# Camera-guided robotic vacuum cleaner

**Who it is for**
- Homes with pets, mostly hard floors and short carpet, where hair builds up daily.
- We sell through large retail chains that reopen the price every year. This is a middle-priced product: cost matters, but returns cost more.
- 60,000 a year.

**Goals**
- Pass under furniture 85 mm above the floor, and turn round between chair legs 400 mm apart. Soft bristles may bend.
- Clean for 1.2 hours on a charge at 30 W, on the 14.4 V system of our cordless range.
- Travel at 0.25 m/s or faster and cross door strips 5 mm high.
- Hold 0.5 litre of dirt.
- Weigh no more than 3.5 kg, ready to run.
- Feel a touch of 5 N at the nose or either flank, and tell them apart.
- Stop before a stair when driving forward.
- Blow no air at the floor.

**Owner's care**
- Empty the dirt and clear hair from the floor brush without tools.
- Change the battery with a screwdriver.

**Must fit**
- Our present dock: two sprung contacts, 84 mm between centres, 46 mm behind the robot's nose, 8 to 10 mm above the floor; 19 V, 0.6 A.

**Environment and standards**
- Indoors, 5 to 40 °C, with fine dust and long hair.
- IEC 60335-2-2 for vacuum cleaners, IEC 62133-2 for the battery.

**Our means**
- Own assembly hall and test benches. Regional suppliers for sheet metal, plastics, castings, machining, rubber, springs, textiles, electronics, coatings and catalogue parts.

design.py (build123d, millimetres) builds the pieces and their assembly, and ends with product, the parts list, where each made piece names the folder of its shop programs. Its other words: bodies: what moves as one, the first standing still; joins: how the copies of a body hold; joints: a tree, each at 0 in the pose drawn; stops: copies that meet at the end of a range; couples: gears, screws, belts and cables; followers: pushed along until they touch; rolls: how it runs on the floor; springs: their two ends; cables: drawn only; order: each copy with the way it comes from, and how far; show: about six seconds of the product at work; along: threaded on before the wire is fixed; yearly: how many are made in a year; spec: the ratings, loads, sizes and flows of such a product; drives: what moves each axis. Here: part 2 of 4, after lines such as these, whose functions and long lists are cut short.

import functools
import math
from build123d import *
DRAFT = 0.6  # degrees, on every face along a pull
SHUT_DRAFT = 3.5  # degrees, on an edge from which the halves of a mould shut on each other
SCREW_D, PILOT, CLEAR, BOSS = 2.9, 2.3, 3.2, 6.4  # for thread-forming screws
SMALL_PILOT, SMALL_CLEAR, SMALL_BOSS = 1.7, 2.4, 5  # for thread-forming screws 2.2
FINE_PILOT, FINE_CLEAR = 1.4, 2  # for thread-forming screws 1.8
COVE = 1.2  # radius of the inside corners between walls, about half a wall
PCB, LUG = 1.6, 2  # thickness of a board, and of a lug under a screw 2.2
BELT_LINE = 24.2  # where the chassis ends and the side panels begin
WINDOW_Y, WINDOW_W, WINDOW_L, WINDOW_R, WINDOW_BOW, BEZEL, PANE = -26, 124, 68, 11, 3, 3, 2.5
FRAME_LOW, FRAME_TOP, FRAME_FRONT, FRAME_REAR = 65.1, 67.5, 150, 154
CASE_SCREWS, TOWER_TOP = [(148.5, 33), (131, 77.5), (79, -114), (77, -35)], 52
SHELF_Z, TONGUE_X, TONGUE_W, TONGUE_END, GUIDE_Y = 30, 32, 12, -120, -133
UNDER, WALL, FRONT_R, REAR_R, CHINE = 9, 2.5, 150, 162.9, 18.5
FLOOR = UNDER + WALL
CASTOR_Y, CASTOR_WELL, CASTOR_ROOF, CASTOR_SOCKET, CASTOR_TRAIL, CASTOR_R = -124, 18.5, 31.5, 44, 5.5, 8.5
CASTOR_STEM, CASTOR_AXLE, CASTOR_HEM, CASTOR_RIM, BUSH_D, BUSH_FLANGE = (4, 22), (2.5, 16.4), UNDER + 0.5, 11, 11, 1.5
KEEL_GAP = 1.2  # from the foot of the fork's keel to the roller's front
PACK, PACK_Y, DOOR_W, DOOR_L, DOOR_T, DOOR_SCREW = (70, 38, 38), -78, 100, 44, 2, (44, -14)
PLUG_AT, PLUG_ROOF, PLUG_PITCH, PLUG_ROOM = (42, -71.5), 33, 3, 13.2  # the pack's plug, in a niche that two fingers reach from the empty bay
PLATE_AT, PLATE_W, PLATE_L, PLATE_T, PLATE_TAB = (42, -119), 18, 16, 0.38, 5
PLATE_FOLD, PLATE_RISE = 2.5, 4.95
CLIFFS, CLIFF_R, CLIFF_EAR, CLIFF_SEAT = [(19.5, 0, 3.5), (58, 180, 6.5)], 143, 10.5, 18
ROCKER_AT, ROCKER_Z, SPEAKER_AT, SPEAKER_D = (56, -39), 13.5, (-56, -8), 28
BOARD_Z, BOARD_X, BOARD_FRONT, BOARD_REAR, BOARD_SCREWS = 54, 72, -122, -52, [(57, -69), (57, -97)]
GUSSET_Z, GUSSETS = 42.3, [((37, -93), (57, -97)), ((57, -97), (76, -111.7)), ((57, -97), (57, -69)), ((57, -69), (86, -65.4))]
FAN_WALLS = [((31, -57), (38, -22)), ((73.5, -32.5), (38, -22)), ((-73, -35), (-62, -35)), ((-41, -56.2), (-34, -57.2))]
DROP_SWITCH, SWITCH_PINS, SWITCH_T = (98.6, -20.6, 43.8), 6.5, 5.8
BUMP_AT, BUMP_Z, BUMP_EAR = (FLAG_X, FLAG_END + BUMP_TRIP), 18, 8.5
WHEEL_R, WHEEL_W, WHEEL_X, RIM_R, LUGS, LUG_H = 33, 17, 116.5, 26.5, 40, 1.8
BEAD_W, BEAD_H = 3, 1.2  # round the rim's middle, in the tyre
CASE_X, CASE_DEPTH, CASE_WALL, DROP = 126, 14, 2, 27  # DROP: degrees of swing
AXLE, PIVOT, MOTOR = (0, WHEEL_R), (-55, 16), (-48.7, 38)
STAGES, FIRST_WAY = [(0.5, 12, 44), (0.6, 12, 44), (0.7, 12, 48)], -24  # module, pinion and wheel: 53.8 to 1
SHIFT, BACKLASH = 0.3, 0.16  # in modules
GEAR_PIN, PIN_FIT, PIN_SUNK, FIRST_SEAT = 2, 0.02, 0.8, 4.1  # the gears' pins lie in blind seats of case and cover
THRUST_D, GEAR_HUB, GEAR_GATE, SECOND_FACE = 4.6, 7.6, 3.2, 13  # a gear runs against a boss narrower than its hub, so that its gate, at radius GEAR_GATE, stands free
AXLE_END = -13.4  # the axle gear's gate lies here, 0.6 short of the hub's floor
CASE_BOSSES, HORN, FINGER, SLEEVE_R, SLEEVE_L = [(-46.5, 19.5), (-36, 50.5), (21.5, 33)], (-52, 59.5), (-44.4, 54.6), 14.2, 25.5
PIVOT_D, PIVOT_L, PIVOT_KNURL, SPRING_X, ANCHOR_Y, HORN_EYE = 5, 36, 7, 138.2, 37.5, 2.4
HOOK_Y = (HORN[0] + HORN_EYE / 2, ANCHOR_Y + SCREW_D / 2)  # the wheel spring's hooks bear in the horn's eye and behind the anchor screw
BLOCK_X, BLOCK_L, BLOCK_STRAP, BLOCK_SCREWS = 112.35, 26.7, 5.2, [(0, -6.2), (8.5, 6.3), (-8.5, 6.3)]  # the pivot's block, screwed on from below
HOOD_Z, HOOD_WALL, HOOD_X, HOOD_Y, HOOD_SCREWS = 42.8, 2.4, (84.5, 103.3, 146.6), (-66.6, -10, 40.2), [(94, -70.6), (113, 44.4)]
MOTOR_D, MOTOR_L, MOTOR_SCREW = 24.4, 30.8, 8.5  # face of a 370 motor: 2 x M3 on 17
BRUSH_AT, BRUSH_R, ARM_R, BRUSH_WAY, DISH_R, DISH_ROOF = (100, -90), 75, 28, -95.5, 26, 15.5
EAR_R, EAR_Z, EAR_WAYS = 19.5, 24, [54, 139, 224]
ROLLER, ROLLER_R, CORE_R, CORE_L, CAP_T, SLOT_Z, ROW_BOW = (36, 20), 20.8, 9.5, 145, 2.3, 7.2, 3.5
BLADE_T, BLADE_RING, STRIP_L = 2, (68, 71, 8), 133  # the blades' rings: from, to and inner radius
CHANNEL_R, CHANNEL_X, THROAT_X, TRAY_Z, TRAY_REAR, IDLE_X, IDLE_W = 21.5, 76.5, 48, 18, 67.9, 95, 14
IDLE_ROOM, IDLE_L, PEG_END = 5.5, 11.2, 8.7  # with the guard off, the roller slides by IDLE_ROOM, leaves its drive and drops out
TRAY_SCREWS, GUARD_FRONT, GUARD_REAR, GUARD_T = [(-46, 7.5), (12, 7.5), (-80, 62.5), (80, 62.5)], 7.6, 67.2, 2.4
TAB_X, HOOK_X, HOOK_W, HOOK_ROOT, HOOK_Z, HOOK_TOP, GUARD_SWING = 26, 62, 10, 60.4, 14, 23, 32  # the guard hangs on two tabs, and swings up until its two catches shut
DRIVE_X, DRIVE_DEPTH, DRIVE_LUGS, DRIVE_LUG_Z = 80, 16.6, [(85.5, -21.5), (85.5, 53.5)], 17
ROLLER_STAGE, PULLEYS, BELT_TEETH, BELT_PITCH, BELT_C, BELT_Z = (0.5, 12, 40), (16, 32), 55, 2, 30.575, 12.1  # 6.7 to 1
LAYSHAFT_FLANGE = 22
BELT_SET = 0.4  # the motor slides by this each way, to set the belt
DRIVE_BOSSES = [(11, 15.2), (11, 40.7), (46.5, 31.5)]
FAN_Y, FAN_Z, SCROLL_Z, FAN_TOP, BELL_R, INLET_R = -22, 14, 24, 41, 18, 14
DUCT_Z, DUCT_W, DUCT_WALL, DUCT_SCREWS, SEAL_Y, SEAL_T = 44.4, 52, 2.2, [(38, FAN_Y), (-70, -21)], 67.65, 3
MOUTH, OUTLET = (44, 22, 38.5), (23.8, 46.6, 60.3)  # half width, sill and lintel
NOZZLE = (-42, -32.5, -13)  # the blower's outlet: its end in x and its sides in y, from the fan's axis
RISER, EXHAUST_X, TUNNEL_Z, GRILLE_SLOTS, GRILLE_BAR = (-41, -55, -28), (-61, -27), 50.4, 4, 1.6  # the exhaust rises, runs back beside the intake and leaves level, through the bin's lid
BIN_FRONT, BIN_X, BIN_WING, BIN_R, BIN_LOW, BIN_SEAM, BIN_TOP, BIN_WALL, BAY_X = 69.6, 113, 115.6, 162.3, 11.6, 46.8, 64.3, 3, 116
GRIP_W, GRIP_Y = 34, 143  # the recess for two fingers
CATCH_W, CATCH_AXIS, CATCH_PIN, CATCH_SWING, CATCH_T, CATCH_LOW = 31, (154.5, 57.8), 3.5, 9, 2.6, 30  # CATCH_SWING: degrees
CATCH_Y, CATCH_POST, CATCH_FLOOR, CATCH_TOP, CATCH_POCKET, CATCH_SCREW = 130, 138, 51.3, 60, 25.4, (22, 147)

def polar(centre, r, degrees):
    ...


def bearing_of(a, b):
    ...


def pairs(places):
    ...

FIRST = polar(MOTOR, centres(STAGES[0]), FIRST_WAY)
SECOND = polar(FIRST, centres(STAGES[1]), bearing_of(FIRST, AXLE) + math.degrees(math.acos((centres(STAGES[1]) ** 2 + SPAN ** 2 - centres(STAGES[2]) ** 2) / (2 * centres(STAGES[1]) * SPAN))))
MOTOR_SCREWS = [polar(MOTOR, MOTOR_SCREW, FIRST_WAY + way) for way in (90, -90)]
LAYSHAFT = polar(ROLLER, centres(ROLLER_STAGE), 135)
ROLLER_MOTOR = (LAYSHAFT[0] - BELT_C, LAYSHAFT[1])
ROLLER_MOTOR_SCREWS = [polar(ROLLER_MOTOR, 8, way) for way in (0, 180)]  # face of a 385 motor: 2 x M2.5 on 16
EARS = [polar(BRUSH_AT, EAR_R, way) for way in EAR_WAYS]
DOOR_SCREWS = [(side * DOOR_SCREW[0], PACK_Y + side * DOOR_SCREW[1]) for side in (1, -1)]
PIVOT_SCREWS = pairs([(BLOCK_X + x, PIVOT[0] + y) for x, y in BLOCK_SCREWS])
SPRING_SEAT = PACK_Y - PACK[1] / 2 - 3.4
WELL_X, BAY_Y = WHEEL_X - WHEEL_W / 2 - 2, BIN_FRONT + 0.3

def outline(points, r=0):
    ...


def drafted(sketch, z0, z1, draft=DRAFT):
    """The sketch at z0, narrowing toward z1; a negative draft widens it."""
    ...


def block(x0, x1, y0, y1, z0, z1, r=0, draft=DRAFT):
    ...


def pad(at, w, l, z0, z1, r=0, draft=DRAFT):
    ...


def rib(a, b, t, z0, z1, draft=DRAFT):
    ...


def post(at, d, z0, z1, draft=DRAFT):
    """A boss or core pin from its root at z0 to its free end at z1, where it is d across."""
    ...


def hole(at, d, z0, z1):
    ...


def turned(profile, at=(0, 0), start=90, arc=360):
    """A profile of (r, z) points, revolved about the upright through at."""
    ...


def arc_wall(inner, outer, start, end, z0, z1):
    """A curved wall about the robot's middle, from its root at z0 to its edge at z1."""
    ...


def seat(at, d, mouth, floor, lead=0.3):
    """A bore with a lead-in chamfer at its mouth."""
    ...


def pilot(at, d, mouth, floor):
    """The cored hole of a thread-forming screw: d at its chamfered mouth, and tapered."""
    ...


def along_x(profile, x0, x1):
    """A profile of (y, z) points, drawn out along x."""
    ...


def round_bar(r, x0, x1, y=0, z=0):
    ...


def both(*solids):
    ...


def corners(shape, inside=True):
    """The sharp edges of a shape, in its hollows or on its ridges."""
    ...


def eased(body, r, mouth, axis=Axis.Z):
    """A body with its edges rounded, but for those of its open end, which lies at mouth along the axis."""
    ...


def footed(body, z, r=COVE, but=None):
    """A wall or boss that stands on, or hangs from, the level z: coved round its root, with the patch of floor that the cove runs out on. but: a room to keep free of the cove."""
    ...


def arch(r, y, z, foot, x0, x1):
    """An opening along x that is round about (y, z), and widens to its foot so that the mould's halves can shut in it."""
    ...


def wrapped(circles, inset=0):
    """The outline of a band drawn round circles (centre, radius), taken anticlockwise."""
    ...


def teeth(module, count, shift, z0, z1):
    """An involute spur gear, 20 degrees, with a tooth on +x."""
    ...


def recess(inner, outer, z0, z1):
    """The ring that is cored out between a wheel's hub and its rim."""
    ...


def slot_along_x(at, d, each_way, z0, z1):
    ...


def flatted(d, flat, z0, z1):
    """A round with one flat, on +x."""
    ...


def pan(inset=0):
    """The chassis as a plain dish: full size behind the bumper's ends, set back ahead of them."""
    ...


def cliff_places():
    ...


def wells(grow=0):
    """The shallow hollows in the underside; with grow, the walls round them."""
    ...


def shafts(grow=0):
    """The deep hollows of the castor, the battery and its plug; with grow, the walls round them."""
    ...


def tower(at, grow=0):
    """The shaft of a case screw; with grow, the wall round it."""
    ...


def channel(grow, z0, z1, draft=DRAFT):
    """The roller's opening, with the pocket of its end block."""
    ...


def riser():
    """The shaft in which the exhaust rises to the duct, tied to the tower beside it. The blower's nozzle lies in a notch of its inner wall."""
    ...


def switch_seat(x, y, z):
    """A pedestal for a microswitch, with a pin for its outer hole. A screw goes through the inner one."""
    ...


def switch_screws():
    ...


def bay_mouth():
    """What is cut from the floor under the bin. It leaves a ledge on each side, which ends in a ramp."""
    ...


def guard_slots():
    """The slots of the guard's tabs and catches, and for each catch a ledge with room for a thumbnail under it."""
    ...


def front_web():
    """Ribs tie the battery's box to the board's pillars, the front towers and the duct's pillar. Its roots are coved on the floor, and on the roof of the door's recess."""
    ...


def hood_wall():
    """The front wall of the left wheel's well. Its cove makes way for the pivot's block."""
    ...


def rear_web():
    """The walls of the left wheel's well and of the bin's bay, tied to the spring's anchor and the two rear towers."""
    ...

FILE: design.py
def make_chassis():
    base = FLOOR - 1
    pillars = [(at, BOARD_Z) for at in pairs(BOARD_SCREWS)] + [(at, DUCT_Z) for at in DUCT_SCREWS] + [(at, HORN[1] - 1.5) for at in pairs([(SPRING_X, ANCHOR_Y)])]
    pillars += [(at, HOOD_Z) for at in pairs(HOOD_SCREWS)]
    ears = [(place * Pos(CLIFF_EAR, 0, CLIFF_SEAT)).position for place in cliff_places()]
    bosses = [(at, TRAY_Z) for at in TRAY_SCREWS] + [(at, DRIVE_LUG_Z) for at in DRIVE_LUGS] + [((ear.X, ear.Y), ear.Z) for ear in ears]
    bosses += [(at, BUMP_Z) for at in pairs([(BUMP_AT[0], BUMP_AT[1] + BUMP_EAR)])]
    rest = math.radians(DROP)
    dropped = (PIVOT[0] + (MOTOR[0] - PIVOT[0]) * math.cos(rest) + (MOTOR[1] - PIVOT[1]) * math.sin(rest), PIVOT[1] - (MOTOR[0] - PIVOT[0]) * math.sin(rest) + (MOTOR[1] - PIVOT[1]) * math.cos(rest))
    with BuildPart() as chassis:
        add(pan())
        add(pan(WALL).cut(*wells(WALL)), mode=Mode.SUBTRACT)
        add(block(-BAY_X, BAY_X, BAY_Y, 200, FLOOR, 30, draft=-DRAFT), mode=Mode.SUBTRACT)  # the bin's bay
        with BuildPart(mode=Mode.PRIVATE) as walls:
            add(footed(channel(WALL + 0.2, base, TRAY_Z), FLOOR, but=block(-200, 200, ROLLER[0] + CHANNEL_R, 200, 0, 20, draft=0)))
            add(block(-BAY_X, BAY_X, GUARD_REAR + 0.2, BAY_Y, base, TRAY_Z))
            castor_well, _, plug_niche = shafts(WALL)
            add([*front_web(), plug_niche, footed(castor_well, FLOOR), riser(), rib(*FAN_WALLS[3], 2.2, base, GUSSET_Z), *both(hood_wall(), rear_web())])
            add(both(arc_wall(FRONT_R - 2.4, FRONT_R - 0.1, -45, -26.2, BELT_LINE - 1, HOOD_Z),
                     drafted(outline([(BIN_X + 0.3, BAY_Y - 1), (BAY_X + 1, BAY_Y - 1), (BAY_X + 1, 99), (BAY_X, 99), (BIN_X + 0.3, 90)]), base, FLOOR + 3),  # guides the bin
                     block(147.8, 149.9, -6, 11, BELT_LINE - 1, SHELF_Z - 2.3),  # carries the bumper's end
                     *(post((BLOCK_X + way * (BLOCK_L - BLOCK_STRAP) / 2, PIVOT[0]), PIVOT_D + 0.2, base, FLOOR + 1.5) for way in (1, -1)),  # locate the pivot's block
                     pad((CASE_X - 7, dropped[0]), 9, 2.4, base, dropped[1] - SLEEVE_R + 0.05),  # ends the wheel's drop
                     switch_seat(*DROP_SWITCH)[1], post(BUMP_AT, SMALL_BOSS, base, BUMP_Z),
                     post((TONGUE_X, GUIDE_Y), 5.6, base, SHELF_Z), pad((TONGUE_X, GUIDE_Y), TONGUE_W, 1.8, base, BELT_LINE),
                     rib((TONGUE_X, GUIDE_Y - 12.5), (TONGUE_X, GUIDE_Y + 9), 2, base, SHELF_Z - 2.3),  # leads a knock on the bumper into the rim
                     *(block(x - 0.9, x + 0.9, SPRING_SEAT - 7, SPRING_SEAT + 1.6, base, top) for x, top in ((TONGUE_X - 4.1, SHELF_Z + 3), (TONGUE_X, SHELF_Z - 4.3), (TONGUE_X + 4.1, SHELF_Z + 3))),
                     block(TONGUE_X - 4, TONGUE_X + 4, SPRING_SEAT - 0.2, SPRING_SEAT + 1.6, base, SHELF_Z + 3),
                     *(post(at, SMALL_BOSS + 0.5, DISH_ROOF - 1, EAR_Z) for at in EARS)))
            add([post(at, SMALL_BOSS, FLOOR, FLOOR + 6) for at in DOOR_SCREWS])
            add([place * pad((0, 0), 16.4, 9.4, base - place.position.Z, FLOOR, 1) for place in cliff_places()])  # the floor sensors' wells
            add([post(at, BOSS, base, top) for at, top in pillars if top > TOWER_TOP] + [footed(post(DUCT_SCREWS[1], BOSS, base, DUCT_Z), FLOOR)])
            add([footed(post(at, SMALL_BOSS + 0.5, base, top), FLOOR) for at, top in bosses])
            cup = turned([(BELL_R + 2.6, base), (BELL_R + 4.8, base), (BELL_R + 4.6, SCROLL_Z - 3), (BELL_R + 2.8, SCROLL_Z - 3)], (0, FAN_Y))
            add([footed(post((0, CASTOR_Y), BUSH_D + 4.6, CASTOR_ROOF + 2, CASTOR_SOCKET), CASTOR_ROOF + WALL), footed(cup, FLOOR),
                 turned([(SPEAKER_D / 2 - 2, base), (SPEAKER_D / 2 + 1.8, base), (SPEAKER_D / 2 + 1.7, FLOOR + 4), (SPEAKER_D / 2 + 0.2, FLOOR + 4), (SPEAKER_D / 2 + 0.1, FLOOR + 1), (SPEAKER_D / 2 - 2, FLOOR + 1)], SPEAKER_AT)])
        add(walls.part & pan(WALL / 2).fuse(hole((0, 0), 2 * (REAR_R - 3), BELT_LINE - 1.5, 80)))
        add([*wells(), *shafts(), *(tower(at) for at in pairs(CASE_SCREWS))], mode=Mode.SUBTRACT)
        opening = [(WELL_X, -WHEEL_R - 2.5), (CASE_X - 0.3, -WHEEL_R - 2.5), (CASE_X - 0.3, PIVOT[0] - 9), (170, PIVOT[0] - 9), (170, -8), (CASE_X + 19, -8), (CASE_X + 19, 27),
                   (CASE_X - 0.5, 27), (CASE_X - 0.5, WHEEL_R + 4.3), (WELL_X, WHEEL_R + 4.3)]
        add([*both(drafted(outline(opening), UNDER - 1, BELT_LINE + 1, -DRAFT)), *bay_mouth(),
             channel(0, UNDER - 0.5, TRAY_Z + 1, -DRAFT).cut(wells(WALL)[-1]),
             block(CHANNEL_X - 2, DRIVE_X + DRIVE_DEPTH + 3.5, ROLLER[0] - 12.2, ROLLER[0] + 12.2, UNDER - 1, TRAY_Z + 1, draft=-DRAFT),
             block(DRIVE_X - 0.3, DRIVE_X + DRIVE_DEPTH + 2.6, ROLLER[0] - 22.5, ROLLER[0], UNDER - 1, FLOOR + 0.5, draft=0)], mode=Mode.SUBTRACT)
        add(along_x([(ROLLER[0] + 18, UNDER), (TRAY_REAR - 3.05, TRAY_Z), (ROLLER[0] + 18, TRAY_Z)], -THROAT_X, THROAT_X), mode=Mode.SUBTRACT)  # the dirt's way up
        through = functools.partial(pad, z0=UNDER, z1=FLOOR, draft=0)
        add([*both(hole(BRUSH_AT, 11, DISH_ROOF, DISH_ROOF + WALL), *(through((PLATE_AT[0] + way * PLATE_W / 2, PLATE_AT[1]), 1.5, PLATE_TAB + 0.3) for way in (1, -1))),
             *(place * pad((0, 0), 12.3, 5.3, FLOOR, 0, draft=-DRAFT) for place in cliff_places()), *guard_slots(),
             *(cut for at in PIVOT_SCREWS for cut in (hole(at, SMALL_CLEAR, UNDER, FLOOR), hole(at, 4.7, UNDER, UNDER + 1))),
             *(hole(polar(SPEAKER_AT, r, way), 3, UNDER, FLOOR) for r, step in ((0, 360), (4.8, 60), (9.6, 36)) for way in range(0, 360, step)),
             pad(ROCKER_AT, 13.5, 8.5, ROCKER_Z, ROCKER_Z + 2, draft=0), pad(PLUG_AT, 4.6, 10.1, PLUG_ROOF, PLUG_ROOF + WALL, draft=0),
             pilot((0, CASTOR_Y), BUSH_D + 0.25, CASTOR_ROOF, CASTOR_SOCKET), *(hole(at, CLEAR, TOWER_TOP - WALL, TOWER_TOP) for at in pairs(CASE_SCREWS))], mode=Mode.SUBTRACT)
        add([*(pilot(at, PILOT, top, top - 10) for at, top in pillars), *(post(at, 5.6 if top > TOWER_TOP else 3.6, UNDER - 1, top - 11.5) for at, top in pillars),
             *(pilot(at, SMALL_PILOT, top, top - 6) for at, top in bosses + [(at, EAR_Z) for at in pairs(EARS)]),
             *(pilot(at, FINE_PILOT, DROP_SWITCH[2], DROP_SWITCH[2] - 5.2) for at in switch_screws()), *(pilot(at, SMALL_PILOT, UNDER + DOOR_T, FLOOR + 6) for at in DOOR_SCREWS),
             *both(pilot((TONGUE_X, GUIDE_Y), PILOT, SHELF_Z, SHELF_Z - 10), post((TONGUE_X, GUIDE_Y), 2.6, UNDER - 1, SHELF_Z - 11.5), pilot(BUMP_AT, 2, BUMP_Z, FLOOR))], mode=Mode.SUBTRACT)
    return chassis.part


def make_battery_door():
    with BuildPart() as door:
        add(pad((0, 0), DOOR_W, DOOR_L, 0, DOOR_T, 4))
        with BuildSketch():  # grip for a fingernail
            with Locations((0, DOOR_L / 2)):
                SlotOverall(14, 3)
        extrude(amount=DOOR_T, mode=Mode.SUBTRACT)
        with Locations(*((x, y - PACK_Y) for x, y in DOOR_SCREWS)):
            Hole(SMALL_CLEAR / 2)
    return door.part


def charging_plate(folded):
    """The plate lies under z = 0. Its tabs stand up through the floor and are then folded outward over it."""
    t, x, top = PLATE_T, PLATE_W / 2, WALL + PLATE_T / 2
    path = [(x - 1.4, -t / 2), (x, -t / 2), *([(x, top), (x + PLATE_FOLD, top)] if folded else [(x, PLATE_RISE)])]
    with BuildPart() as plate:
        with BuildSketch(Plane.XY.offset(-t)):
            RectangleRounded(PLATE_W - 2.8, PLATE_L, 1.5)
        extrude(amount=t)
        with BuildLine(Plane.XZ) as middle:
            FilletPolyline(*path, radius=1.5 * t)
        with BuildSketch(Plane.YZ.offset(x - 1.4)):
            with Locations((0, -t / 2)):
                Rectangle(PLATE_TAB, t)
        sweep(path=middle.wire())
        mirror(about=Plane.YZ)
    return plate.part


def make_charging_plate():
    return charging_plate(True)


def axle_way():
    """The seat of the castor's axle, and the opening in the skirt through which the axle goes in."""
    return round_bar(1.21, 5, 11, CASTOR_TRAIL, CASTOR_R).fuse(along_x([(CASTOR_TRAIL + y, z) for y, z in ((-2.6, 6), (2.6, 6), (2.3, 10.9), (-2.3, 10.9))], 10.3, 40))


def make_castor_fork():
    """Its skirt ends above the chassis's underside. Cheeks and keel are ramps that lift the nose over a sill and onto the roller."""
    top, hub, cheek, foot, hem = CASTOR_ROOF - 3, CASTOR_ROOF - BUSH_FLANGE, 7.2, 3.6, CASTOR_HEM
    side = [(-16, top), (-16, hem), (-10.5, hem), (CASTOR_TRAIL - 4, foot), (CASTOR_TRAIL + 2, foot), (10.5, hem), (16, hem), (16, top)]
    keel = [(-16, top), (-16, hem), (-13.6, hem), (CASTOR_TRAIL - CASTOR_R - KEEL_GAP, foot + 1.6), (-2.8, top)]
    with BuildPart() as fork:
        with BuildSketch(Plane.YZ) as bell:
            Polygon((16.8, hem), (16.5, top), (4, top), (3.9, hub), (0, hub), (0, 20), (3.8, 20), (3.9, top - 2), (14.5, top - 2), (15, hem), align=None)
            for corner, r in (((16.5, top), 5), ((14.5, top - 2), 3), ((3.9, top - 2), 1), ((4, top), 0.8)):
                fillet(bell.vertices().sort_by_distance((*corner, 0))[0], r)
        revolve(axis=Axis.Z)
        within = turned([(0, foot), (15.8, foot), (15.5, top - 3.5), (13, top - 1), (0, top - 1)])
        add(both(block(cheek - 1.1, cheek + 1.1, -17, 17, top - 1, foot) & within & along_x(side, 0, 10)))
        add(block(-1.1, 1.1, -17, 0, top - 1, foot) & within & along_x(keel, -2, 2))
        fillet([edge for edge in corners(fork.part) if edge.bounding_box().size.Z > 1 and edge.center().Z > hem or edge.center().Z > top - 2.5], 0.9)
        add([seat((0, 0), CASTOR_STEM[0] - 0.08, hub, 21.8), *both(axle_way())], mode=Mode.SUBTRACT)
    return fork.part


def make_castor_bush():
    """It stays on the castor's stem. Its two arms snap over the socket's top, so that the castor pulls straight out."""
    foot, root, top, r = CASTOR_ROOF - BUSH_FLANGE, CASTOR_ROOF + 3, CASTOR_SOCKET, BUSH_D / 2
    with BuildPart() as bush:
        add(turned([(0, foot), (r + 1.3, foot), (r + 1.3, CASTOR_ROOF), (r + 0.07, CASTOR_ROOF), (r - 0.1, top - 0.1), (r + 0.45, top + 0.5), (r - 0.3, top + 2), (0, top + 2)]))
        add(both(block(3.1, 4.1, -9, 9, root, top + 3, draft=-DRAFT), *(block(3.2, 9, *sorted((2.2 * way, 9 * way)), root, top + 3, draft=-DRAFT) for way in (1, -1))), mode=Mode.SUBTRACT)
        add([block(-3.5, 3.5, -9, 9, top - 0.1, top + 3, draft=0), post((0, 0), CASTOR_STEM[0] + 0.12, top, foot)], mode=Mode.SUBTRACT)
    return bush.part


def make_castor_roller():
    """Only its hub touches the fork's cheeks: the rim, which carries the gate, lies deeper."""
    rim = CASTOR_RIM / 2
    with BuildPart() as roller:
        with BuildSketch(Plane.YZ):
            with BuildLine():
                Polyline((7.4, rim), (5.6, rim), (5.5, 1), (2.9, 1), (2.8, 6), (1.35, 6), (1.35, -6), (2.8, -6), (2.9, -1), (5.5, -1), (5.6, -rim), (7.4, -rim))
                ThreePointArc((7.4, -rim), (CASTOR_R, 0), (7.4, rim))
            make_face()
        revolve(axis=Axis.Z)
    return roller.part


def pin_profile(d, length):
    """A pin's head stands on z = 0, and its shank points down."""
    head = min(0.4 * d, 1.6)
    return [(0, -length), (d / 2 - 0.4, -length), (d / 2, 0.6 - length), (d / 2, 0), (0.8 * d, 0), (0.8 * d, head - 0.3), (0.8 * d - 0.3, head), (0, head)]


def headed_pin(d, length):
    with BuildPart() as pin:
        with BuildSketch(Plane.XZ):
            Polygon(*pin_profile(d, length), align=None)
        revolve(axis=Axis.Z)
    return pin.part


def make_castor_stem():
    return headed_pin(*CASTOR_STEM)


def make_castor_axle():
    return headed_pin(*CASTOR_AXLE)


def make_pivot_pin():
    return headed_pin(PIVOT_D, PIVOT_L)


def coil(outer, wire, length):
    with BuildPart() as spring:
        with BuildSketch():
            Circle(outer / 2)
            Circle(outer / 2 - wire, mode=Mode.SUBTRACT)
        extrude(amount=length)
    return spring.part


# outside diameter, wire, fitted length, free length, active coils
WHEEL_SPRING = (5.5, 0.7, HOOK_Y[1] - HOOK_Y[0], 59, 58)  # lengths inside the hooks; wound open, without initial tension
BUMPER_SPRING = (6, 0.5, SPRING_SEAT - TONGUE_END, 23.5, 11)
CATCH_SPRING = (6, 0.5, CATCH_TOP - CATCH_T - CATCH_FLOOR, 8.5, 3)


def make_wheel_spring():
    return coil(*WHEEL_SPRING[:3])


def make_bumper_spring():
    return coil(*BUMPER_SPRING[:3])


def make_catch_spring():
    return coil(*CATCH_SPRING[:3])


# ---- Wheel modules. A piece's x and y are the robot's y and z; its z points outward from the case's inner face ----

CASE_ROUNDS = [(PIVOT, 5.3), (AXLE, 20), (SECOND, 16.3), (MOTOR, SLEEVE_R + 0.4)]


@functools.cache
def make_left_gear_case():
    rim, inside = CASE_DEPTH, wrapped(CASE_ROUNDS, CASE_WALL)
    with BuildPart() as case:
        add(drafted(wrapped(CASE_ROUNDS), rim, 0))
        add([post(CASE_BOSSES[2], SMALL_BOSS, rim, 0), rib(CASE_BOSSES[2], (AXLE[0] + 17, AXLE[1]), SMALL_BOSS - 0.4, rim, 0),
             drafted(wrapped([(HORN, 2.6), ((HORN[0] + 2, HORN[1] - 12), 5.5)]), rim, rim - 3.6),  # horn for the spring
             drafted(wrapped([(FINGER, 2), (polar(MOTOR, SLEEVE_R - 2, bearing_of(MOTOR, FINGER)), 2.2)]), rim, -SLEEVE_L)])  # finger for the drop switch
        add([eased(drafted(inside, rim, CASE_WALL), CASE_WALL / 2, rim), drafted(wrapped(CASE_ROUNDS, 1), rim, rim - 1, 0)], mode=Mode.SUBTRACT)
        add([post(PIVOT, 9.4, 1, rim), post(FIRST, THRUST_D, 1, FIRST_SEAT), *(post(at, SMALL_BOSS, 1, rim) for at in CASE_BOSSES[:2])])
        sleeves = [footed(boss, 0, CASE_WALL / 2) for boss in (post(MOTOR, 2 * SLEEVE_R - 0.54, 0, -SLEEVE_L), post(AXLE, 20, 0, -5))]
        add([*(sleeve & drafted(wrapped(CASE_ROUNDS), rim, -SLEEVE_L - 1, DRAFT).fuse(post(MOTOR, 2 * SLEEVE_R - 0.54, 0, -SLEEVE_L)) for sleeve in sleeves), *(post(at, 4.4, 0, -2) for at in (FIRST, SECOND))])
        add([eased(post(MOTOR, MOTOR_D + 0.3, -SLEEVE_L, 0), 0.9, -SLEEVE_L), seat(AXLE, 15.9, -5, 0), hole(AXLE, 13.5, 0, CASE_WALL), hole(MOTOR, 6.5, 0, CASE_WALL),
             seat(PIVOT, PIVOT_D - 0.05, 0, 8), post(PIVOT, PIVOT_D + 0.3, rim, 8), hole(HORN, HORN_EYE, 0, rim), *(hole(at, CLEAR, 0, CASE_WALL) for at in MOTOR_SCREWS),
             *(seat(at, GEAR_PIN - PIN_FIT, z, -PIN_SUNK, 0.2) for at, z in ((FIRST, FIRST_SEAT), (SECOND, CASE_WALL))), *(pilot(at, SMALL_PILOT, rim, rim - 6.5) for at in CASE_BOSSES),
             *(post(at, 2, 0, rim - 8) for at in CASE_BOSSES)], mode=Mode.SUBTRACT)
    return case.part


def make_right_gear_case():
    with BuildPart() as case:
        add(mirror(make_left_gear_case(), about=Plane.XY, mode=Mode.PRIVATE))
    return case.part


@functools.cache
def make_left_gear_cover():
    rim, top = CASE_DEPTH, CASE_DEPTH + CASE_WALL
    with BuildPart() as cover:
        add(drafted(wrapped(CASE_ROUNDS, 1.1), rim, rim - 0.9, 0))  # the lap that keeps dust out
        add([drafted(wrapped(CASE_ROUNDS, CASE_WALL + 0.1), rim, rim - 1, 0), hole(PIVOT, 11, rim - 1, rim), hole(CASE_BOSSES[1], SMALL_BOSS + 0.8, rim - 1, rim)], mode=Mode.SUBTRACT)
        add([drafted(wrapped(CASE_ROUNDS), rim, top), drafted(wrapped([(CASE_BOSSES[2], SMALL_BOSS / 2), ((AXLE[0] + 14, AXLE[1]), 4)]), rim, top), post(AXLE, 11, rim, rim - 3)])
        add([post(MOTOR, 3.6, rim, 9.3), post(SECOND, THRUST_D, rim, SECOND_FACE + 0.15)])  # keep the pinion on its shaft, and the second gear in line
        add([seat(AXLE, 7.2, rim - 3, top), *(seat(at, GEAR_PIN + PIN_FIT, z, top - PIN_SUNK + 0.1, 0.2) for at, z in ((FIRST, rim), (SECOND, SECOND_FACE + 0.15))),
             *(hole(at, SMALL_CLEAR, rim, top) for at in CASE_BOSSES)], mode=Mode.SUBTRACT)
    return cover.part


def make_right_gear_cover():
    with BuildPart() as cover:
        add(mirror(make_left_gear_cover(), about=Plane.XY, mode=Mode.PRIVATE))
    return cover.part


def pivot_bore():
    """The block's bore: open below under the two straps, open above over the cradle between them."""
    z, r, end, strap = PIVOT[1], PIVOT_D / 2 + 0.12, BLOCK_L / 2 + 1, BLOCK_L / 2 - BLOCK_STRAP
    middle = block(-strap, strap, -9, 9, FLOOR - 0.5, z + 8, draft=-SHUT_DRAFT)
    below = arch(r, 0, z, FLOOR, -end, end) & block(-end, end, -9, 9, FLOOR, z + 8, draft=SHUT_DRAFT)
    return [*below.cut(middle).solids(), arch(r, 0, z, z + 7, -end, end) & middle]


def make_pivot_block():
    """It is pinned to the gear case on the bench, and the whole module drops into the chassis."""
    with BuildPart() as bearing:
        add(pad((0, 0), BLOCK_L, 9.8, FLOOR, PIVOT[1] + 4.8))
        add([post(at, SMALL_BOSS, FLOOR, FLOOR + 7.5) for at in BLOCK_SCREWS])
        add([*pivot_bore(), *(pilot(at, SMALL_PILOT, FLOOR, FLOOR + 7.5) for at in BLOCK_SCREWS)], mode=Mode.SUBTRACT)
    return bearing.part


def hood_body(t=0):
    """The wheel's hood, or with t the room in it."""
    (x0, x1, x2), (y0, y1, y2) = HOOD_X, HOOD_Y
    plan = outline([(x0 + t, y0 + t), (x2 - t, y0 + t), (x2 - t, y2 - t), (x1 + t, y2 - t), (x1 + t, y1 - t), (x0 + t, y1 - t)])
    plan = plan.fillet_2d(COVE + t, plan.vertices().sort_by_distance((x1, y1, 0))[:1])
    plan = plan.fillet_2d(COVE + 0.5 + HOOD_WALL - t, plan.vertices().sort_by_distance((x1, y1, 0))[2:])
    return eased(drafted(plan, HOOD_Z, FRAME_LOW - t), COVE + HOOD_WALL - t, HOOD_Z)


def hood_corners():
    """The hood's outer corners are cut away: the front one leaves the bumper its travel, and the rear one clears the spring's anchor."""
    return [block(x, 150, y0, y1, HOOD_Z, FRAME_LOW, draft=-SHUT_DRAFT) for x, y0, y1 in ((140, HOOD_Y[0] - 2, -49), (SPRING_X - 5.2, 26.5, 50))]


def hood_notches():
    """The ways out for the motor's and the switch's leads."""
    return [block(HOOD_X[0] - 1, HOOD_X[0] + 4, y0, y1, HOOD_Z, z, draft=SHUT_DRAFT) for y0, y1, z in ((-61.5, -38.5, 53), (-20.4, -12.6, 51))]


@functools.cache
def make_left_wheel_hood():
    """The upper half of the wheel's dust cover, in the robot's own axes. The chassis is the lower half, and the top frame backs its roof."""
    (y0, _, y2), top = HOOD_Y, FRAME_LOW
    with BuildPart() as hood:
        add([hood_body(), *(drafted(wrapped([(at, 3.6), ((at[0], y), 5)]), HOOD_Z, HOOD_Z + HOOD_WALL) for at, y in zip(HOOD_SCREWS, (y0 + 1, y2 - 1)))])
        add(hood_body(HOOD_WALL), mode=Mode.SUBTRACT)
        add(block(CASE_X + 3, CASE_X + 5.4, 0, 12, top - 1, WHEEL_R + 19.98))  # stops the wheel arm
        add([pad((WHEEL_X + 0.3, 0), WHEEL_W + 2.4, 34, top - HOOD_WALL, top, 3, 0), *hood_corners(), *hood_notches(),
             *(hole(at, CLEAR, HOOD_Z, HOOD_Z + HOOD_WALL) for at in HOOD_SCREWS)], mode=Mode.SUBTRACT)
    return hood.part


def make_right_wheel_hood():
    with BuildPart() as hood:
        add(mirror(make_left_wheel_hood(), about=Plane.YZ, mode=Mode.PRIVATE))
    return hood.part


def make_motor_pinion():
    with BuildPart() as pinion:
        add(teeth(STAGES[0][0], STAGES[0][1], SHIFT, 3.5, 9))
        add(flatted(1.97, 1.68, 3.5, 9), mode=Mode.SUBTRACT)
    return pinion.part


def make_first_gear():
    with BuildPart() as gear:
        add(teeth(STAGES[0][0], STAGES[0][2], -SHIFT, 4.5, 8.3))
        add(recess(GEAR_HUB / 2, 8.6, 4.5, 6.3), mode=Mode.SUBTRACT)
        add([teeth(STAGES[1][0], STAGES[1][1], SHIFT, 8.3, CASE_DEPTH - 0.15), hole((0, 0), GEAR_HUB, 4.5, FIRST_SEAT + 0.15)])
        add(seat((0, 0), GEAR_PIN + 0.15, FIRST_SEAT + 0.15, CASE_DEPTH), mode=Mode.SUBTRACT)
    return gear.part


def make_second_gear():
    with BuildPart() as gear:
        add(teeth(STAGES[1][0], STAGES[1][2], -SHIFT, 9.2, SECOND_FACE))
        add(recess(GEAR_HUB / 2, 10.4, SECOND_FACE, 11.2), mode=Mode.SUBTRACT)
        add(teeth(STAGES[2][0], STAGES[2][1], SHIFT, CASE_WALL + 0.15, 9.2))
        add(seat((0, 0), GEAR_PIN + 0.15, CASE_WALL + 0.15, CASE_DEPTH), mode=Mode.SUBTRACT)
    return gear.part


def hexagon(flats, z0, z1):
    return drafted(outline([polar((0, 0), flats / math.sqrt(3), 60 * k) for k in range(6)]), z0, z1)


def make_axle_gear():
    top = CASE_DEPTH + CASE_WALL
    with BuildPart() as gear:
        add(teeth(STAGES[2][0], STAGES[2][2], -SHIFT, 2.6, 8.6))
        add(recess(4.4, 13.6, 8.6, 4.8), mode=Mode.SUBTRACT)
        with BuildSketch(Plane.YZ):  # bearing seat, shoulder and the journal in the cover
            Polygon((0, -5), (3.75, -5), (4.045, -4.6), (4.045, 0), (5, 0), (5, 2.6), (3.56, 2.6), (3.56, 8.6), (3.5, CASE_DEPTH - 3), (3.5, top - 0.4), (3.1, top), (0, top), align=None)
        revolve(axis=Axis.Z)
        add(hexagon(6.4, -5, AXLE_END))
        add([pilot((0, 0), PILOT, AXLE_END, -4), post((0, 0), 3.2, top, -2.5)], mode=Mode.SUBTRACT)
    return gear.part


def wheel_rim():
    """The rim's outside, about its middle, with the bead and the keys that lock the tyre."""
    half, r = WHEEL_W / 2, RIM_R
    bead = [(r + 0.05, -BEAD_W / 2), (r + BEAD_H, -BEAD_W / 2), (r + BEAD_H - 0.1, BEAD_W / 2), (r + 0.05, BEAD_W / 2)]
    keys = [rib(polar((0, 0), r - 1, way), polar((0, 0), r + 0.9, way), 2.6, 0, half) for way in range(0, 360, 60)]
    return turned([(r - 2, -half), (r - 0.05, -half), *bead, (r - 0.05, half), (r - 2, half)]).fuse(*keys)


def make_wheel_hub():
    side, web = WHEEL_X - WHEEL_W / 2 - CASE_X, -14
    with BuildPart() as hub:
        with BuildSketch(Plane.YZ) as disc:
            Polygon((0, web - 2.2), (RIM_R - 3, web - 2.2), (RIM_R - 2.6, side), (RIM_R - 1, side), (RIM_R - 1, side + WHEEL_W), (RIM_R - 2.4, side + WHEEL_W), (RIM_R - 2.6, web),
                    (5.35, web), (5.25, -5), (0, -5), align=None)
            fillet([corner for corner in disc.vertices() if corner.X > 1 and web - 2.3 < corner.Y < web + 0.1], 1)
        revolve(axis=Axis.Z)
        add([rib(polar((0, 0), 4.8, way), polar((0, 0), RIM_R - 2, way), 1.6, web - 1, -7) for way in range(30, 360, 60)])
        fillet(corners(hub.part).filter_by_position(Axis.Z, web - 0.1, -7.1), 0.7)
        add(Pos(0, 0, WHEEL_X - CASE_X) * wheel_rim())
        add([hexagon(6.55, -5, web), hole((0, 0), CLEAR, web - 2.2, web)], mode=Mode.SUBTRACT)
    return hub.part


def make_tyre():
    """It is moulded onto the hub, and bonds to it."""
    half, pitch, bore = WHEEL_W / 2, 360 / LUGS, RIM_R - 1
    with BuildPart() as tyre:
        with BuildSketch(Plane.YZ):
            Polygon((bore, -half), (WHEEL_R - LUG_H, -half), (WHEEL_R - LUG_H, half), (bore, half), align=None)
        revolve(axis=Axis.Z)
        lug = [((WHEEL_R - LUG_H - 0.5), -1.8), (WHEEL_R - 0.04, -1.5), (WHEEL_R - 0.04, 1.5), (WHEEL_R - LUG_H - 0.5, 1.8)]
        add([Rot(0, 0, pitch * (k + row / 2)) * drafted(outline(lug), 0, (2 * row - 1) * half, 0) for k in range(LUGS) for row in (0, 1)])  # two staggered rows
        add(wheel_rim(), mode=Mode.SUBTRACT)
    return tyre.part


# ---- Side brushes ----

ARM_LINE = [(8, 11.8), (ARM_R, 5.4)]  # radius and height of an arm's middle
TUFT = 2.6


def arm_z(r):
    (r0, z0), (r1, z1) = ARM_LINE
    return z0 + (z1 - z0) * (r - r0) / (r1 - r0)

def tuft_side(root, tip, start):
    """A band along the tuft's drooping curve, as high as root at the arm and as tip at the end."""
    with BuildSketch(Plane.XZ) as side:
        with BuildLine():
            for way in (1, -1):
                ThreePointArc((start, arm_z(start) + way * root / 2), (50, 2.3 + way * (root + tip) / 4), (BRUSH_R, 1.7 + way * tip / 2))
            Line((start, arm_z(start) - root / 2), (start, arm_z(start) + root / 2))
            Line((BRUSH_R, 1.7 - tip / 2), (BRUSH_R, 1.7 + tip / 2))
        make_face()
    return Solid.extrude(side.sketch.faces()[0].moved(Pos(0, -6, 0)), (0, 12, 0))


def tuft_root():
    r0, r1 = ARM_R - 8, ARM_R
    face = Face(Wire.make_polygon([(r, -TUFT / 2, arm_z(r) + way * TUFT / 2) for r, way in ((r0, -1), (r1, -1), (r1, 1), (r0, 1))]))
    return Solid.extrude(face, (0, TUFT, 0))


def make_tuft():
    with BuildPart() as tuft:
        add(tuft_side(TUFT, 3.2, ARM_R))
        add(drafted(outline([(ARM_R, -TUFT / 2), (BRUSH_R, -2.9), (BRUSH_R, 2.9), (ARM_R, TUFT / 2)]), 0, 12, 0), mode=Mode.INTERSECT)
        add(tuft_side(0.1, 0.8, ARM_R) & block(ARM_R + 10, BRUSH_R + 1, -6, 6, 0, 12, draft=0), mode=Mode.SUBTRACT)
        add([drafted(outline([(ARM_R + 5, 0.75 * k - 0.05), (BRUSH_R + 1, 1.6 * k - 0.3), (BRUSH_R + 1, 1.6 * k + 0.3), (ARM_R + 5, 0.75 * k + 0.05)]), 0, 12, 0) for k in (-1, 0, 1)], mode=Mode.SUBTRACT)
        add(tuft_root())
    return tuft.part


def make_brush_hub():
    with BuildPart() as hub:
        with BuildSketch(Plane.YZ):
            Polygon((0, 9.4), (3, 9.4), (3.2, 8.6), (8, 8.8), (10, 10), (10, 12.4), (8.5, DISH_ROOF - 0.7), (0, DISH_ROOF - 0.7), align=None)
        revolve(axis=Axis.Z)
        with BuildSketch(Plane.XZ) as arm:
            Polygon(*[(r, arm_z(r) + way * 2.2) for r, way in ((7, -1), (ARM_R, -1), (ARM_R, 1), (7, 1))], align=None)
        with PolarLocations(0, 3):
            add(extrude(arm.sketch, amount=2.5, both=True, mode=Mode.PRIVATE))
            add(tuft_root(), mode=Mode.SUBTRACT)
        add([pad((0, 0), 5.05, 5.05, 11.3, DISH_ROOF, draft=0), hole((0, 0), 2.8, 9, 11.3)], mode=Mode.SUBTRACT)
    return hub.part


# ---- Roller, its tray, guard and drive ----


def row(t, z0, z1, length=CORE_L):
    """A bowed row along the roller, t thick."""
    x = CORE_L / 2
    with BuildSketch() as bow:
        with BuildLine():
            for way in (1, -1):
                ThreePointArc((-x, ROW_BOW + way * t / 2), (0, way * t / 2 - ROW_BOW), (x, ROW_BOW + way * t / 2))
                Line((way * x, ROW_BOW - t / 2), (way * x, ROW_BOW + t / 2))
        make_face()
        Rectangle(length, 30, mode=Mode.INTERSECT)
    return drafted(bow.sketch, z0, z1, 0)


def core_bore():
    return Rot(0, 90, 0) * post((0, 0), 10.9, CORE_L / 2, 1)


def blade_rings():
    start, end, inner = BLADE_RING
    return both(round_bar(CORE_R, start, end).cut(round_bar(inner, start, end)))


def make_roller_core():
    with BuildPart() as core:
        add(round_bar(CORE_R, -CORE_L / 2, CORE_L / 2))
        add([*both(core_bore()), *blade_rings()], mode=Mode.SUBTRACT)
        add([Rot(way, 0, 0) * row(1.8, SLOT_Z, CORE_R + 1, STRIP_L) for way in (0, 180)], mode=Mode.SUBTRACT)
        add([Rot(way, 0, 0) * row(BLADE_T, SLOT_Z, CORE_R + 1, 2 * BLADE_RING[1]) for way in (90, 270)], mode=Mode.SUBTRACT)
    return core.part


def make_roller_blade():
    """Both blades are moulded onto the core, and bond to it. A ring round the core at each end ties them together, so that no end can peel."""
    with BuildPart() as blade:
        add([Rot(way, 0, 0) * row(BLADE_T, SLOT_Z, ROLLER_R + 1, 2 * BLADE_RING[1]) for way in (0, 180)] + blade_rings())
        add(round_bar(ROLLER[1], -CORE_L, CORE_L), mode=Mode.INTERSECT)
    return blade.part


def make_bristle_strip():
    """Its bristles reach 0.8 into the floor."""
    radius = ((CORE_L / 2) ** 2 + (2 * ROW_BOW) ** 2) / (4 * ROW_BOW)
    tufts = [(x, radius - ROW_BOW - math.sqrt(radius ** 2 - x * x)) for x in range(-64, 65, 4)]
    with BuildPart() as strip:
        add(row(1.74, SLOT_Z, CORE_R + 0.5, STRIP_L - 0.2))
        add([post(at, 2.6, CORE_R, math.sqrt(ROLLER_R ** 2 - (abs(at[1]) + 1.3) ** 2), -3) for at in tufts])
    return strip.part


def roller_cap():
    """A plug for the core's bore, with a flange that keeps hair off the bearing. z = 0 is the core's end."""
    return turned([(0, 0), (4.4, 0), (4.5, -8), (5.8, -8), (6.06, -7.6), (6.14, 0), (12.5, 0), (12.47, CAP_T), (0, CAP_T)])


def make_drive_cap():
    with BuildPart() as cap:
        add(roller_cap())
        add(pad((0, 0), 5.2, 5.2, CAP_T, PEG_END, 0.6))  # the square peg
        chamfer(cap.faces().sort_by(Axis.Z)[-1].edges(), 0.5)
        add(post((0, 0), 2, 0, PEG_END - 2), mode=Mode.SUBTRACT)
    return cap.part


def make_idle_cap():
    with BuildPart() as cap:
        add(roller_cap())
        add([post((0, 0), 6.5, CAP_T, 5.2), post((0, 0), 6, 0, -3)])
        add(seat((0, 0), 2.95, 5.2, -1.5), mode=Mode.SUBTRACT)
    return cap.part


def make_idle_block():
    with BuildPart() as bearing:
        add(pad((0, 0), IDLE_W, IDLE_W, IDLE_L, 0, 1.5))
        add([recess(3.4, 5.4, IDLE_L, 2), seat((0, 0), 3.2, 0, IDLE_L - 1.7)], mode=Mode.SUBTRACT)
    return bearing.part


def tray_body(wall):
    (y, z), r, low = ROLLER, CHANNEL_R + wall, TRAY_Z
    vault = round_bar(r, -100, 100, y, z).fuse(block(-100, 100, y - r, y + r, low, z, draft=0))
    rooms = [vault & block(-CHANNEL_X - IDLE_ROOM - wall, CHANNEL_X + wall, 0, 70, low, 50), block(-THROAT_X - wall, THROAT_X + wall, y - 1, TRAY_REAR - 2.3 + wall, low, z + r - 0.1),
             pad((-IDLE_X + 8, y), 16 + 2 * (COVE + wall), IDLE_W + 0.4 + 2 * wall, low, z + IDLE_W / 2 + 0.1 + wall)]
    vault, throat, pocket = (eased(room, COVE + wall / 3, low) for room in rooms)
    return vault.fuse(throat, pocket)


def tray_notch():
    """Where the tray sits over the boss of the roller's bearing."""
    return arch(11.8, *ROLLER, TRAY_Z, CHANNEL_X - 1, DRIVE_X) & block(0, DRIVE_X, 0, 70, TRAY_Z, 50, draft=SHUT_DRAFT)


def make_roller_tray():
    with BuildPart() as tray:
        add(tray_body(2.3))
        roots = [(x, y + 7) if y < ROLLER[0] else (math.copysign(CHANNEL_X - 1, x), y - 5) for x, y in TRAY_SCREWS]
        add([drafted(wrapped([(at, 3.2), (root, 4)]), TRAY_Z, TRAY_Z + LUG) for at, root in zip(TRAY_SCREWS, roots)])
        add(tray_body(0), mode=Mode.SUBTRACT)
        add([tray_notch(), block(-MOUTH[0], MOUTH[0], TRAY_REAR - 4, TRAY_REAR + 1, *MOUTH[1:], draft=0), *(hole(at, SMALL_CLEAR, TRAY_Z, TRAY_Z + 3) for at in TRAY_SCREWS)], mode=Mode.SUBTRACT)
    return tray.part


SCRAPER = (140, UNDER, 1, ROLLER[0] + 19.5)  # length, height, thickness and y


def guard_tab():
    """A rigid tab that hooks over the chassis's floor, as (y, z) points."""
    y = GUARD_FRONT
    return [(y, UNDER), (y + 1.9, UNDER), (y + 1.8, FLOOR + 1.7), (y - 0.6, FLOOR + 1.7), (y - 1.6, FLOOR + 0.8), (y - 1.6, FLOOR + 0.1), (y, FLOOR + 0.1)]


def guard_catch():
    """A hairpin spring with a square barb on its free leg, which a thumbnail presses forward: its inside and its outside, as (y, z) points."""
    y, end, top = HOOK_ROOT, GUARD_REAR, HOOK_TOP
    inside = [(y + 1.3, UNDER), (y + 1.4, top - 2), (y + 2.1, top - 1.2), (y + 3, top - 1.2), (y + 3.8, top - 2), (end - 1.4, UNDER)]
    outside = [(end - 0.1, UNDER), (end, HOOK_Z + 0.1), (end + 1, HOOK_Z + 0.1), (end + 1, HOOK_Z + 0.6), (end - 1.2, HOOK_Z + 4.2), (y + 5, top - 1.5), (y + 3.6, top), (y + 1.5, top), (y + 0.2, top - 1.5), (y, UNDER)]
    return inside, outside


def hook(profile, x):
    """A tab or catch of the guard, from its (y, z) points: it narrows upward."""
    return along_x(profile, x - HOOK_W, x + HOOK_W) & block(x - HOOK_W / 2, x + HOOK_W / 2, -10, 80, UNDER, HOOK_TOP + 1, draft=SHUT_DRAFT)


def make_roller_guard():
    """Nothing rigid hangs below its plate, whose edges are ramps both ways."""
    low, back, (length, _, t, y), half = UNDER - GUARD_T, IDLE_ROOM - IDLE_X, SCRAPER, HOOK_W / 2
    side = [(GUARD_FRONT, UNDER), (GUARD_FRONT, UNDER - 0.6), (GUARD_FRONT + 4, low), (GUARD_REAR - 4, low), (GUARD_REAR, UNDER - 0.6), (GUARD_REAR, UNDER)]
    front, rear = ROLLER[0] - 17.9, ROLLER[0] + 17.9
    mouth = [(front, UNDER), (front, UNDER - 0.8), (front - 3, low), (rear + 0.9, low), (rear, low + 1), (rear, UNDER)]
    with BuildPart() as guard:
        add(block(-IDLE_X - 3, DRIVE_X - 0.4, GUARD_FRONT, GUARD_REAR, UNDER, low, 3, 0) & along_x(side, -200, 200))
        add([block(back - 1, back + 9, ROLLER[0] - 5.5, ROLLER[0] + 5.5, UNDER, ROLLER[1] - IDLE_W / 2 - 0.1),  # holds the end block up
             block(back - 2.2, back, ROLLER[0] - 5.4, ROLLER[0] + 5.4, UNDER, ROLLER[1])])  # and keeps the roller in its drive
        add(both(block(length / 2 + 1, CHANNEL_X - 0.3, y, ROLLER[0] + CHANNEL_R - 0.15, UNDER, UNDER + 2)))  # these take the floor's drag to the channel's wall
        add(both(hook(guard_tab(), TAB_X), hook(sum(guard_catch(), []), HOOK_X)))
        add([along_x(mouth, 1 - CHANNEL_X, CHANNEL_X - 1), round_bar(11.8, CHANNEL_X - 2, DRIVE_X, *ROLLER), pad((back + 4.2, ROLLER[0]), 6, 7.4, low, UNDER + 2),
             block(-length / 2 - 0.1, length / 2 + 0.1, y - 0.03, y + t + 0.03, low, UNDER, draft=0),  # the scraper's slot
             *both(block(HOOK_X - half - 1, HOOK_X + half + 1, HOOK_ROOT + 1.3, GUARD_REAR + 1, low, UNDER, draft=0))], mode=Mode.SUBTRACT)
    return guard.part


def make_scraper():
    with BuildPart() as scraper:
        with BuildSketch():
            RectangleRounded(SCRAPER[0], SCRAPER[1], 0.8)
        extrude(amount=SCRAPER[2])
    return scraper.part


DRIVE_ROUNDS = [(ROLLER, 13), (LAYSHAFT, 13.8), (ROLLER_MOTOR, 13)]


def belt_case_feet():
    return [block(*sorted((y - math.copysign(3.4, inward), y + inward)), DRIVE_LUG_Z, DRIVE_LUG_Z + LUG, DRIVE_DEPTH, 0) for (_, y), inward in zip(DRIVE_LUGS, (15, -8))]


def pedestal_notch():
    """It clears the drop switch's pedestal."""
    return block(DROP_SWITCH[1] - 9, DROP_SWITCH[1] + 2.5, DRIVE_LUG_Z - 1, DRIVE_LUG_Z + 3, DRIVE_DEPTH - 4.3, DRIVE_DEPTH, draft=-SHUT_DRAFT)


def make_belt_case():
    rim = DRIVE_DEPTH
    with BuildPart() as case:
        add(drafted(wrapped(DRIVE_ROUNDS), rim, 0))
        add([post(DRIVE_BOSSES[2], SMALL_BOSS, rim, 0), rib(DRIVE_BOSSES[2], polar(DRIVE_BOSSES[2], 5, 215), SMALL_BOSS - 0.4, rim, 0), post(ROLLER, 23, 0, -4), post(LAYSHAFT, 4.4, 0, -0.7)])
        for (x, y), foot in zip(DRIVE_LUGS, belt_case_feet()):  # with slots for their screws
            add(foot.cut(block(y - 1.2, y + 1.2, DRIVE_LUG_Z - 1, DRIVE_LUG_Z + 3, x - DRIVE_X + 1.2, 0, draft=-DRAFT)))
        add([pedestal_notch(), eased(drafted(wrapped(DRIVE_ROUNDS, CASE_WALL), rim, CASE_WALL), CASE_WALL / 2, rim)], mode=Mode.SUBTRACT)
        add([post(at, SMALL_BOSS - 0.4, 1, rim) for at in DRIVE_BOSSES[:2]])
        add([seat(ROLLER, 18.9, -4, 1), hole(ROLLER, 16, 1, CASE_WALL), slot_along_x(ROLLER_MOTOR, 10.1, BELT_SET, 0, CASE_WALL), *(slot_along_x(at, 2.8, BELT_SET, 0, CASE_WALL) for at in ROLLER_MOTOR_SCREWS),
             seat(LAYSHAFT, GEAR_PIN - PIN_FIT, CASE_WALL, -0.1, 0.2), *(pilot(at, SMALL_PILOT, rim, rim - 6.5) for at in DRIVE_BOSSES), *(post(at, 2, 0, rim - 8) for at in DRIVE_BOSSES)], mode=Mode.SUBTRACT)
    return case.part


def make_belt_cover():
    rim, top = DRIVE_DEPTH, DRIVE_DEPTH + CASE_WALL
    with BuildPart() as cover:
        add([drafted(wrapped(DRIVE_ROUNDS), rim, top), drafted(wrapped([(DRIVE_BOSSES[2], SMALL_BOSS / 2), (polar(DRIVE_BOSSES[2], 8, 215), 4)]), rim, top)])
        add([seat(LAYSHAFT, GEAR_PIN + PIN_FIT, rim, top - 0.6, 0.2), *(hole(at, SMALL_CLEAR, rim, top) for at in DRIVE_BOSSES)], mode=Mode.SUBTRACT)
    return cover.part


def pulley(count, z0, z1):
    """Grooves for a round-tooth belt of 2 mm pitch (GT2), with one on +x."""
    r = count * BELT_PITCH / (2 * math.pi) - 0.26
    half, edges = math.degrees(0.74 / (r + 0.26)), []
    for k in range(count):
        way = 360 * k / count
        edges += [Edge.make_three_point_arc(polar((0, 0), r, way - half), polar((0, 0), r - 0.78, way), polar((0, 0), r, way + half)),
                  Edge.make_line(polar((0, 0), r, way + half), polar((0, 0), r, way + 360 / count - half))]
    return drafted(Face(Wire(edges)), z0, z1, 0)


def make_motor_pulley():
    with BuildPart() as wheel:
        add([post((0, 0), 7, BELT_Z - 3.2, 7.6), pulley(PULLEYS[0], BELT_Z - 3.2, BELT_Z + 3.2), hole((0, 0), 12.5, BELT_Z + 3.2, BELT_Z + 4.2)])
        add([flatted(2.25, 1.97, 7.6, 12), post((0, 0), 4, BELT_Z + 4.2, 13.2)], mode=Mode.SUBTRACT)  # it lies between the shaft's end and the cover
    return wheel.part


def make_layshaft_gear():
    flange = BELT_Z - 4.2
    with BuildPart() as gear:
        add([teeth(*ROLLER_STAGE[:2], SHIFT, CASE_WALL + 0.15, flange), hole((0, 0), LAYSHAFT_FLANGE, flange, flange + 1), pulley(PULLEYS[1], flange + 1, BELT_Z + 3.3), post((0, 0), 5, BELT_Z, DRIVE_DEPTH - 0.15)])
        add([recess(2.8, 7.4, BELT_Z + 3.3, flange + 2), seat((0, 0), GEAR_PIN + 0.15, CASE_WALL + 0.15, DRIVE_DEPTH)], mode=Mode.SUBTRACT)
    return gear.part


def make_roller_gear():
    with BuildPart() as gear:
        add(teeth(ROLLER_STAGE[0], ROLLER_STAGE[2], -SHIFT, 2.6, 7.4))
        with BuildSketch(Plane.YZ):
            Polygon((0, -4), (4.7, -4), (5.045, -3.6), (5.045, 1), (6, 1), (6, 2.6), (0, 2.6), align=None)
        revolve(axis=Axis.Z)
        add([post((0, 0), 15, 7.4, 4.8), pad((0, 0), 5.45, 5.45, -4, 2.6)], mode=Mode.SUBTRACT)
    return gear.part


# ---- Fan duct, seals and bin ----


def passage(x0, x1, sill, stations):
    """A passage along y, x0 to x1 wide at the seals, that narrows away from them for draft. stations: y, and the roof's height there."""
    sections = [(y, abs(SEAL_Y - y) / 95, top) for y, top in stations]
    return Solid.make_loft([Plane.XZ.offset(-y) * outline([(x0 + lean, sill + lean), (x1 - lean, sill + lean), (x1 - lean, top), (x0 + lean, top)], DUCT_WALL / 2).outer_wire() for y, lean, top in sections], True)


def duct_passages():
    """The duct's intake and its exhaust, which widen all the way to their mouths."""
    x, sill, lintel = OUTLET
    return [passage(-x, x, sill, [(FAN_Y - 17.7, 52.5), (WINDOW_Y + 19, 53), (52, lintel - 0.2), (SEAL_Y, lintel)]),
            passage(*EXHAUST_X, sill, [(RISER[1] + 9, 52.5), (RISER[1] + 12, 52.6), (RISER[1] + 21, lintel - 1.1), (SEAL_Y, lintel)])]


def make_fan_duct():
    (x1, y0, y1), t, top = RISER, DUCT_WALL, OUTLET[2] + DUCT_WALL
    x0, lug = EXHAUST_X[0] - t, DUCT_Z + t
    intake = [(FAN_Y - 25, DUCT_Z), (SEAL_Y, DUCT_Z), (SEAL_Y, top), (51.8, top), (WINDOW_Y + 19, 55.1), (FAN_Y - 25, 55.1)]
    exhaust = [(y0, DUCT_Z), (SEAL_Y, DUCT_Z), (SEAL_Y, top), (y0 + 20.3, top - 1.1), (y0 + 11.3, 54.8), (y0, 54.8)]
    with BuildPart() as duct:
        add(block(-DUCT_W / 2 - 1, DUCT_W / 2, FAN_Y - 20, SEAL_Y + 5, DUCT_Z, 70, 2) & along_x(intake, -DUCT_W, DUCT_W))
        add(block(x0, EXHAUST_X[1] + t, y0 + 6.8, SEAL_Y + 5, DUCT_Z, 70, 2) & along_x(exhaust, x0 - 1, 0))
        add([block(x0, x1 + t, y0 - t, y0 + 9, DUCT_Z, lug, 2), block(x1, x1 + t, FAN_Y + NOZZLE[1], FAN_Y + NOZZLE[2], DUCT_Z, FAN_TOP + 0.3)])  # shut the riser, and its notch over the nozzle
        add([drafted(wrapped([(at, 4), ((at[0] - math.copysign(14, at[0]), at[1]), 8)]), DUCT_Z, lug) for at in DUCT_SCREWS])
        add([*duct_passages(), hole((0, FAN_Y), 2 * INLET_R, DUCT_Z, DUCT_Z + 4), block(x0 + t + 1.5, x1 - 0.5, y0 + 9.5, y1 - 0.5, DUCT_Z, DUCT_Z + 4, 1),
             *(hole(at, CLEAR, DUCT_Z, DUCT_Z + 3) for at in DUCT_SCREWS)], mode=Mode.SUBTRACT)
    return duct.part


def make_fan_mount():
    with BuildPart() as cup:
        with BuildSketch(Plane.YZ):
            Polygon((9, FLOOR), (BELL_R + 1.3, FLOOR), (BELL_R + 2.95, FLOOR + 1.7), (BELL_R + 3.15, SCROLL_Z - 2), (BELL_R + 0.4, SCROLL_Z - 2), (BELL_R - 0.4, SCROLL_Z - 3), (BELL_R - 0.4, FAN_Z), (9, FAN_Z), align=None)
        revolve(axis=Axis.Z)
    return cup.part


FAN_SEAL = (2 * INLET_R + 2.6, 2 * INLET_R + 14, 5)  # bore, outside and thickness; the duct squeezes the foam by 32 %
SEAL_WEB = 3  # the bin squeezes both port seals by 33 % at its stop, and by 25 % against its catch: 14 N in soft foam
INLET_PORTS, OUTLET_PORTS = [(-MOUTH[0], MOUTH[0])], [EXHAUST_X, (-OUTLET[0], OUTLET[0])]


def make_fan_seal():
    with BuildPart() as seal:
        with BuildSketch():
            Circle(FAN_SEAL[1] / 2)
            Circle(FAN_SEAL[0] / 2, mode=Mode.SUBTRACT)
        extrude(amount=FAN_SEAL[2])
    return seal.part


def port_seal(ports, height):
    """A frame round ports that lie side by side, each from x0 to x1."""
    with BuildPart() as seal:
        with BuildSketch():
            RectangleRounded(ports[-1][1] - ports[0][0] + 2 * SEAL_WEB, height + 2 * SEAL_WEB, 2)
            for x, width in seal_windows(ports):
                with Locations((x, 0)):
                    RectangleRounded(width, height, 0.6, mode=Mode.SUBTRACT)
        extrude(amount=SEAL_T)
    return seal.part


def seal_middle(ports):
    return (ports[0][0] + ports[-1][1]) / 2


def seal_windows(ports):
    return [((x0 + x1) / 2 - seal_middle(ports), x1 - x0) for x0, x1 in ports]


def make_inlet_seal():
    return port_seal(INLET_PORTS, MOUTH[2] - MOUTH[1])


def make_outlet_seal():
    return port_seal(OUTLET_PORTS, OUTLET[2] - OUTLET[1])


def bin_plan(inset=0):
    """The bin at its seam. The outer wall runs on past the sides, to close the bay."""
    with BuildSketch() as plan:
        if not inset:
            Circle(BIN_R)
            Circle(BIN_R - BIN_WALL, mode=Mode.SUBTRACT)
            add(outline([(-BIN_WING, 100), (BIN_WING, 100), (BIN_WING, 200), (-BIN_WING, 200)]), mode=Mode.INTERSECT)
        x, y = BIN_X - inset, BIN_FRONT + inset
        add(outline([(-x, y), (x, y), (x, 200), (-x, 200)], 5.3 - inset) & Face(Wire.make_circle(BIN_R - inset)))
        x, y = GRIP_W / 2 + inset, GRIP_Y - inset
        add(outline([(-x, y), (x, y), (x, 200), (-x, 200)], 1 + inset), mode=Mode.SUBTRACT)
    return plan.sketch


def bin_bottom(inset=0):
    return turned([(0, BIN_LOW + inset), (FRONT_R + 2.7 - 0.3 * inset, BIN_LOW + inset), (BIN_R + 4 - 0.3 * inset, CHINE + 2.5 + inset), (BIN_R + 4, 60), (0, 60)], start=270)


def bin_nose(z, size):
    """What is cut from the bin's front edge at height z, to lead it into its bay."""
    return along_x([(BIN_FRONT - 1, z + size + math.copysign(1, size)), (BIN_FRONT - 1, z - size), (BIN_FRONT + 2 * abs(size), z - size)], -BAY_X, BAY_X)
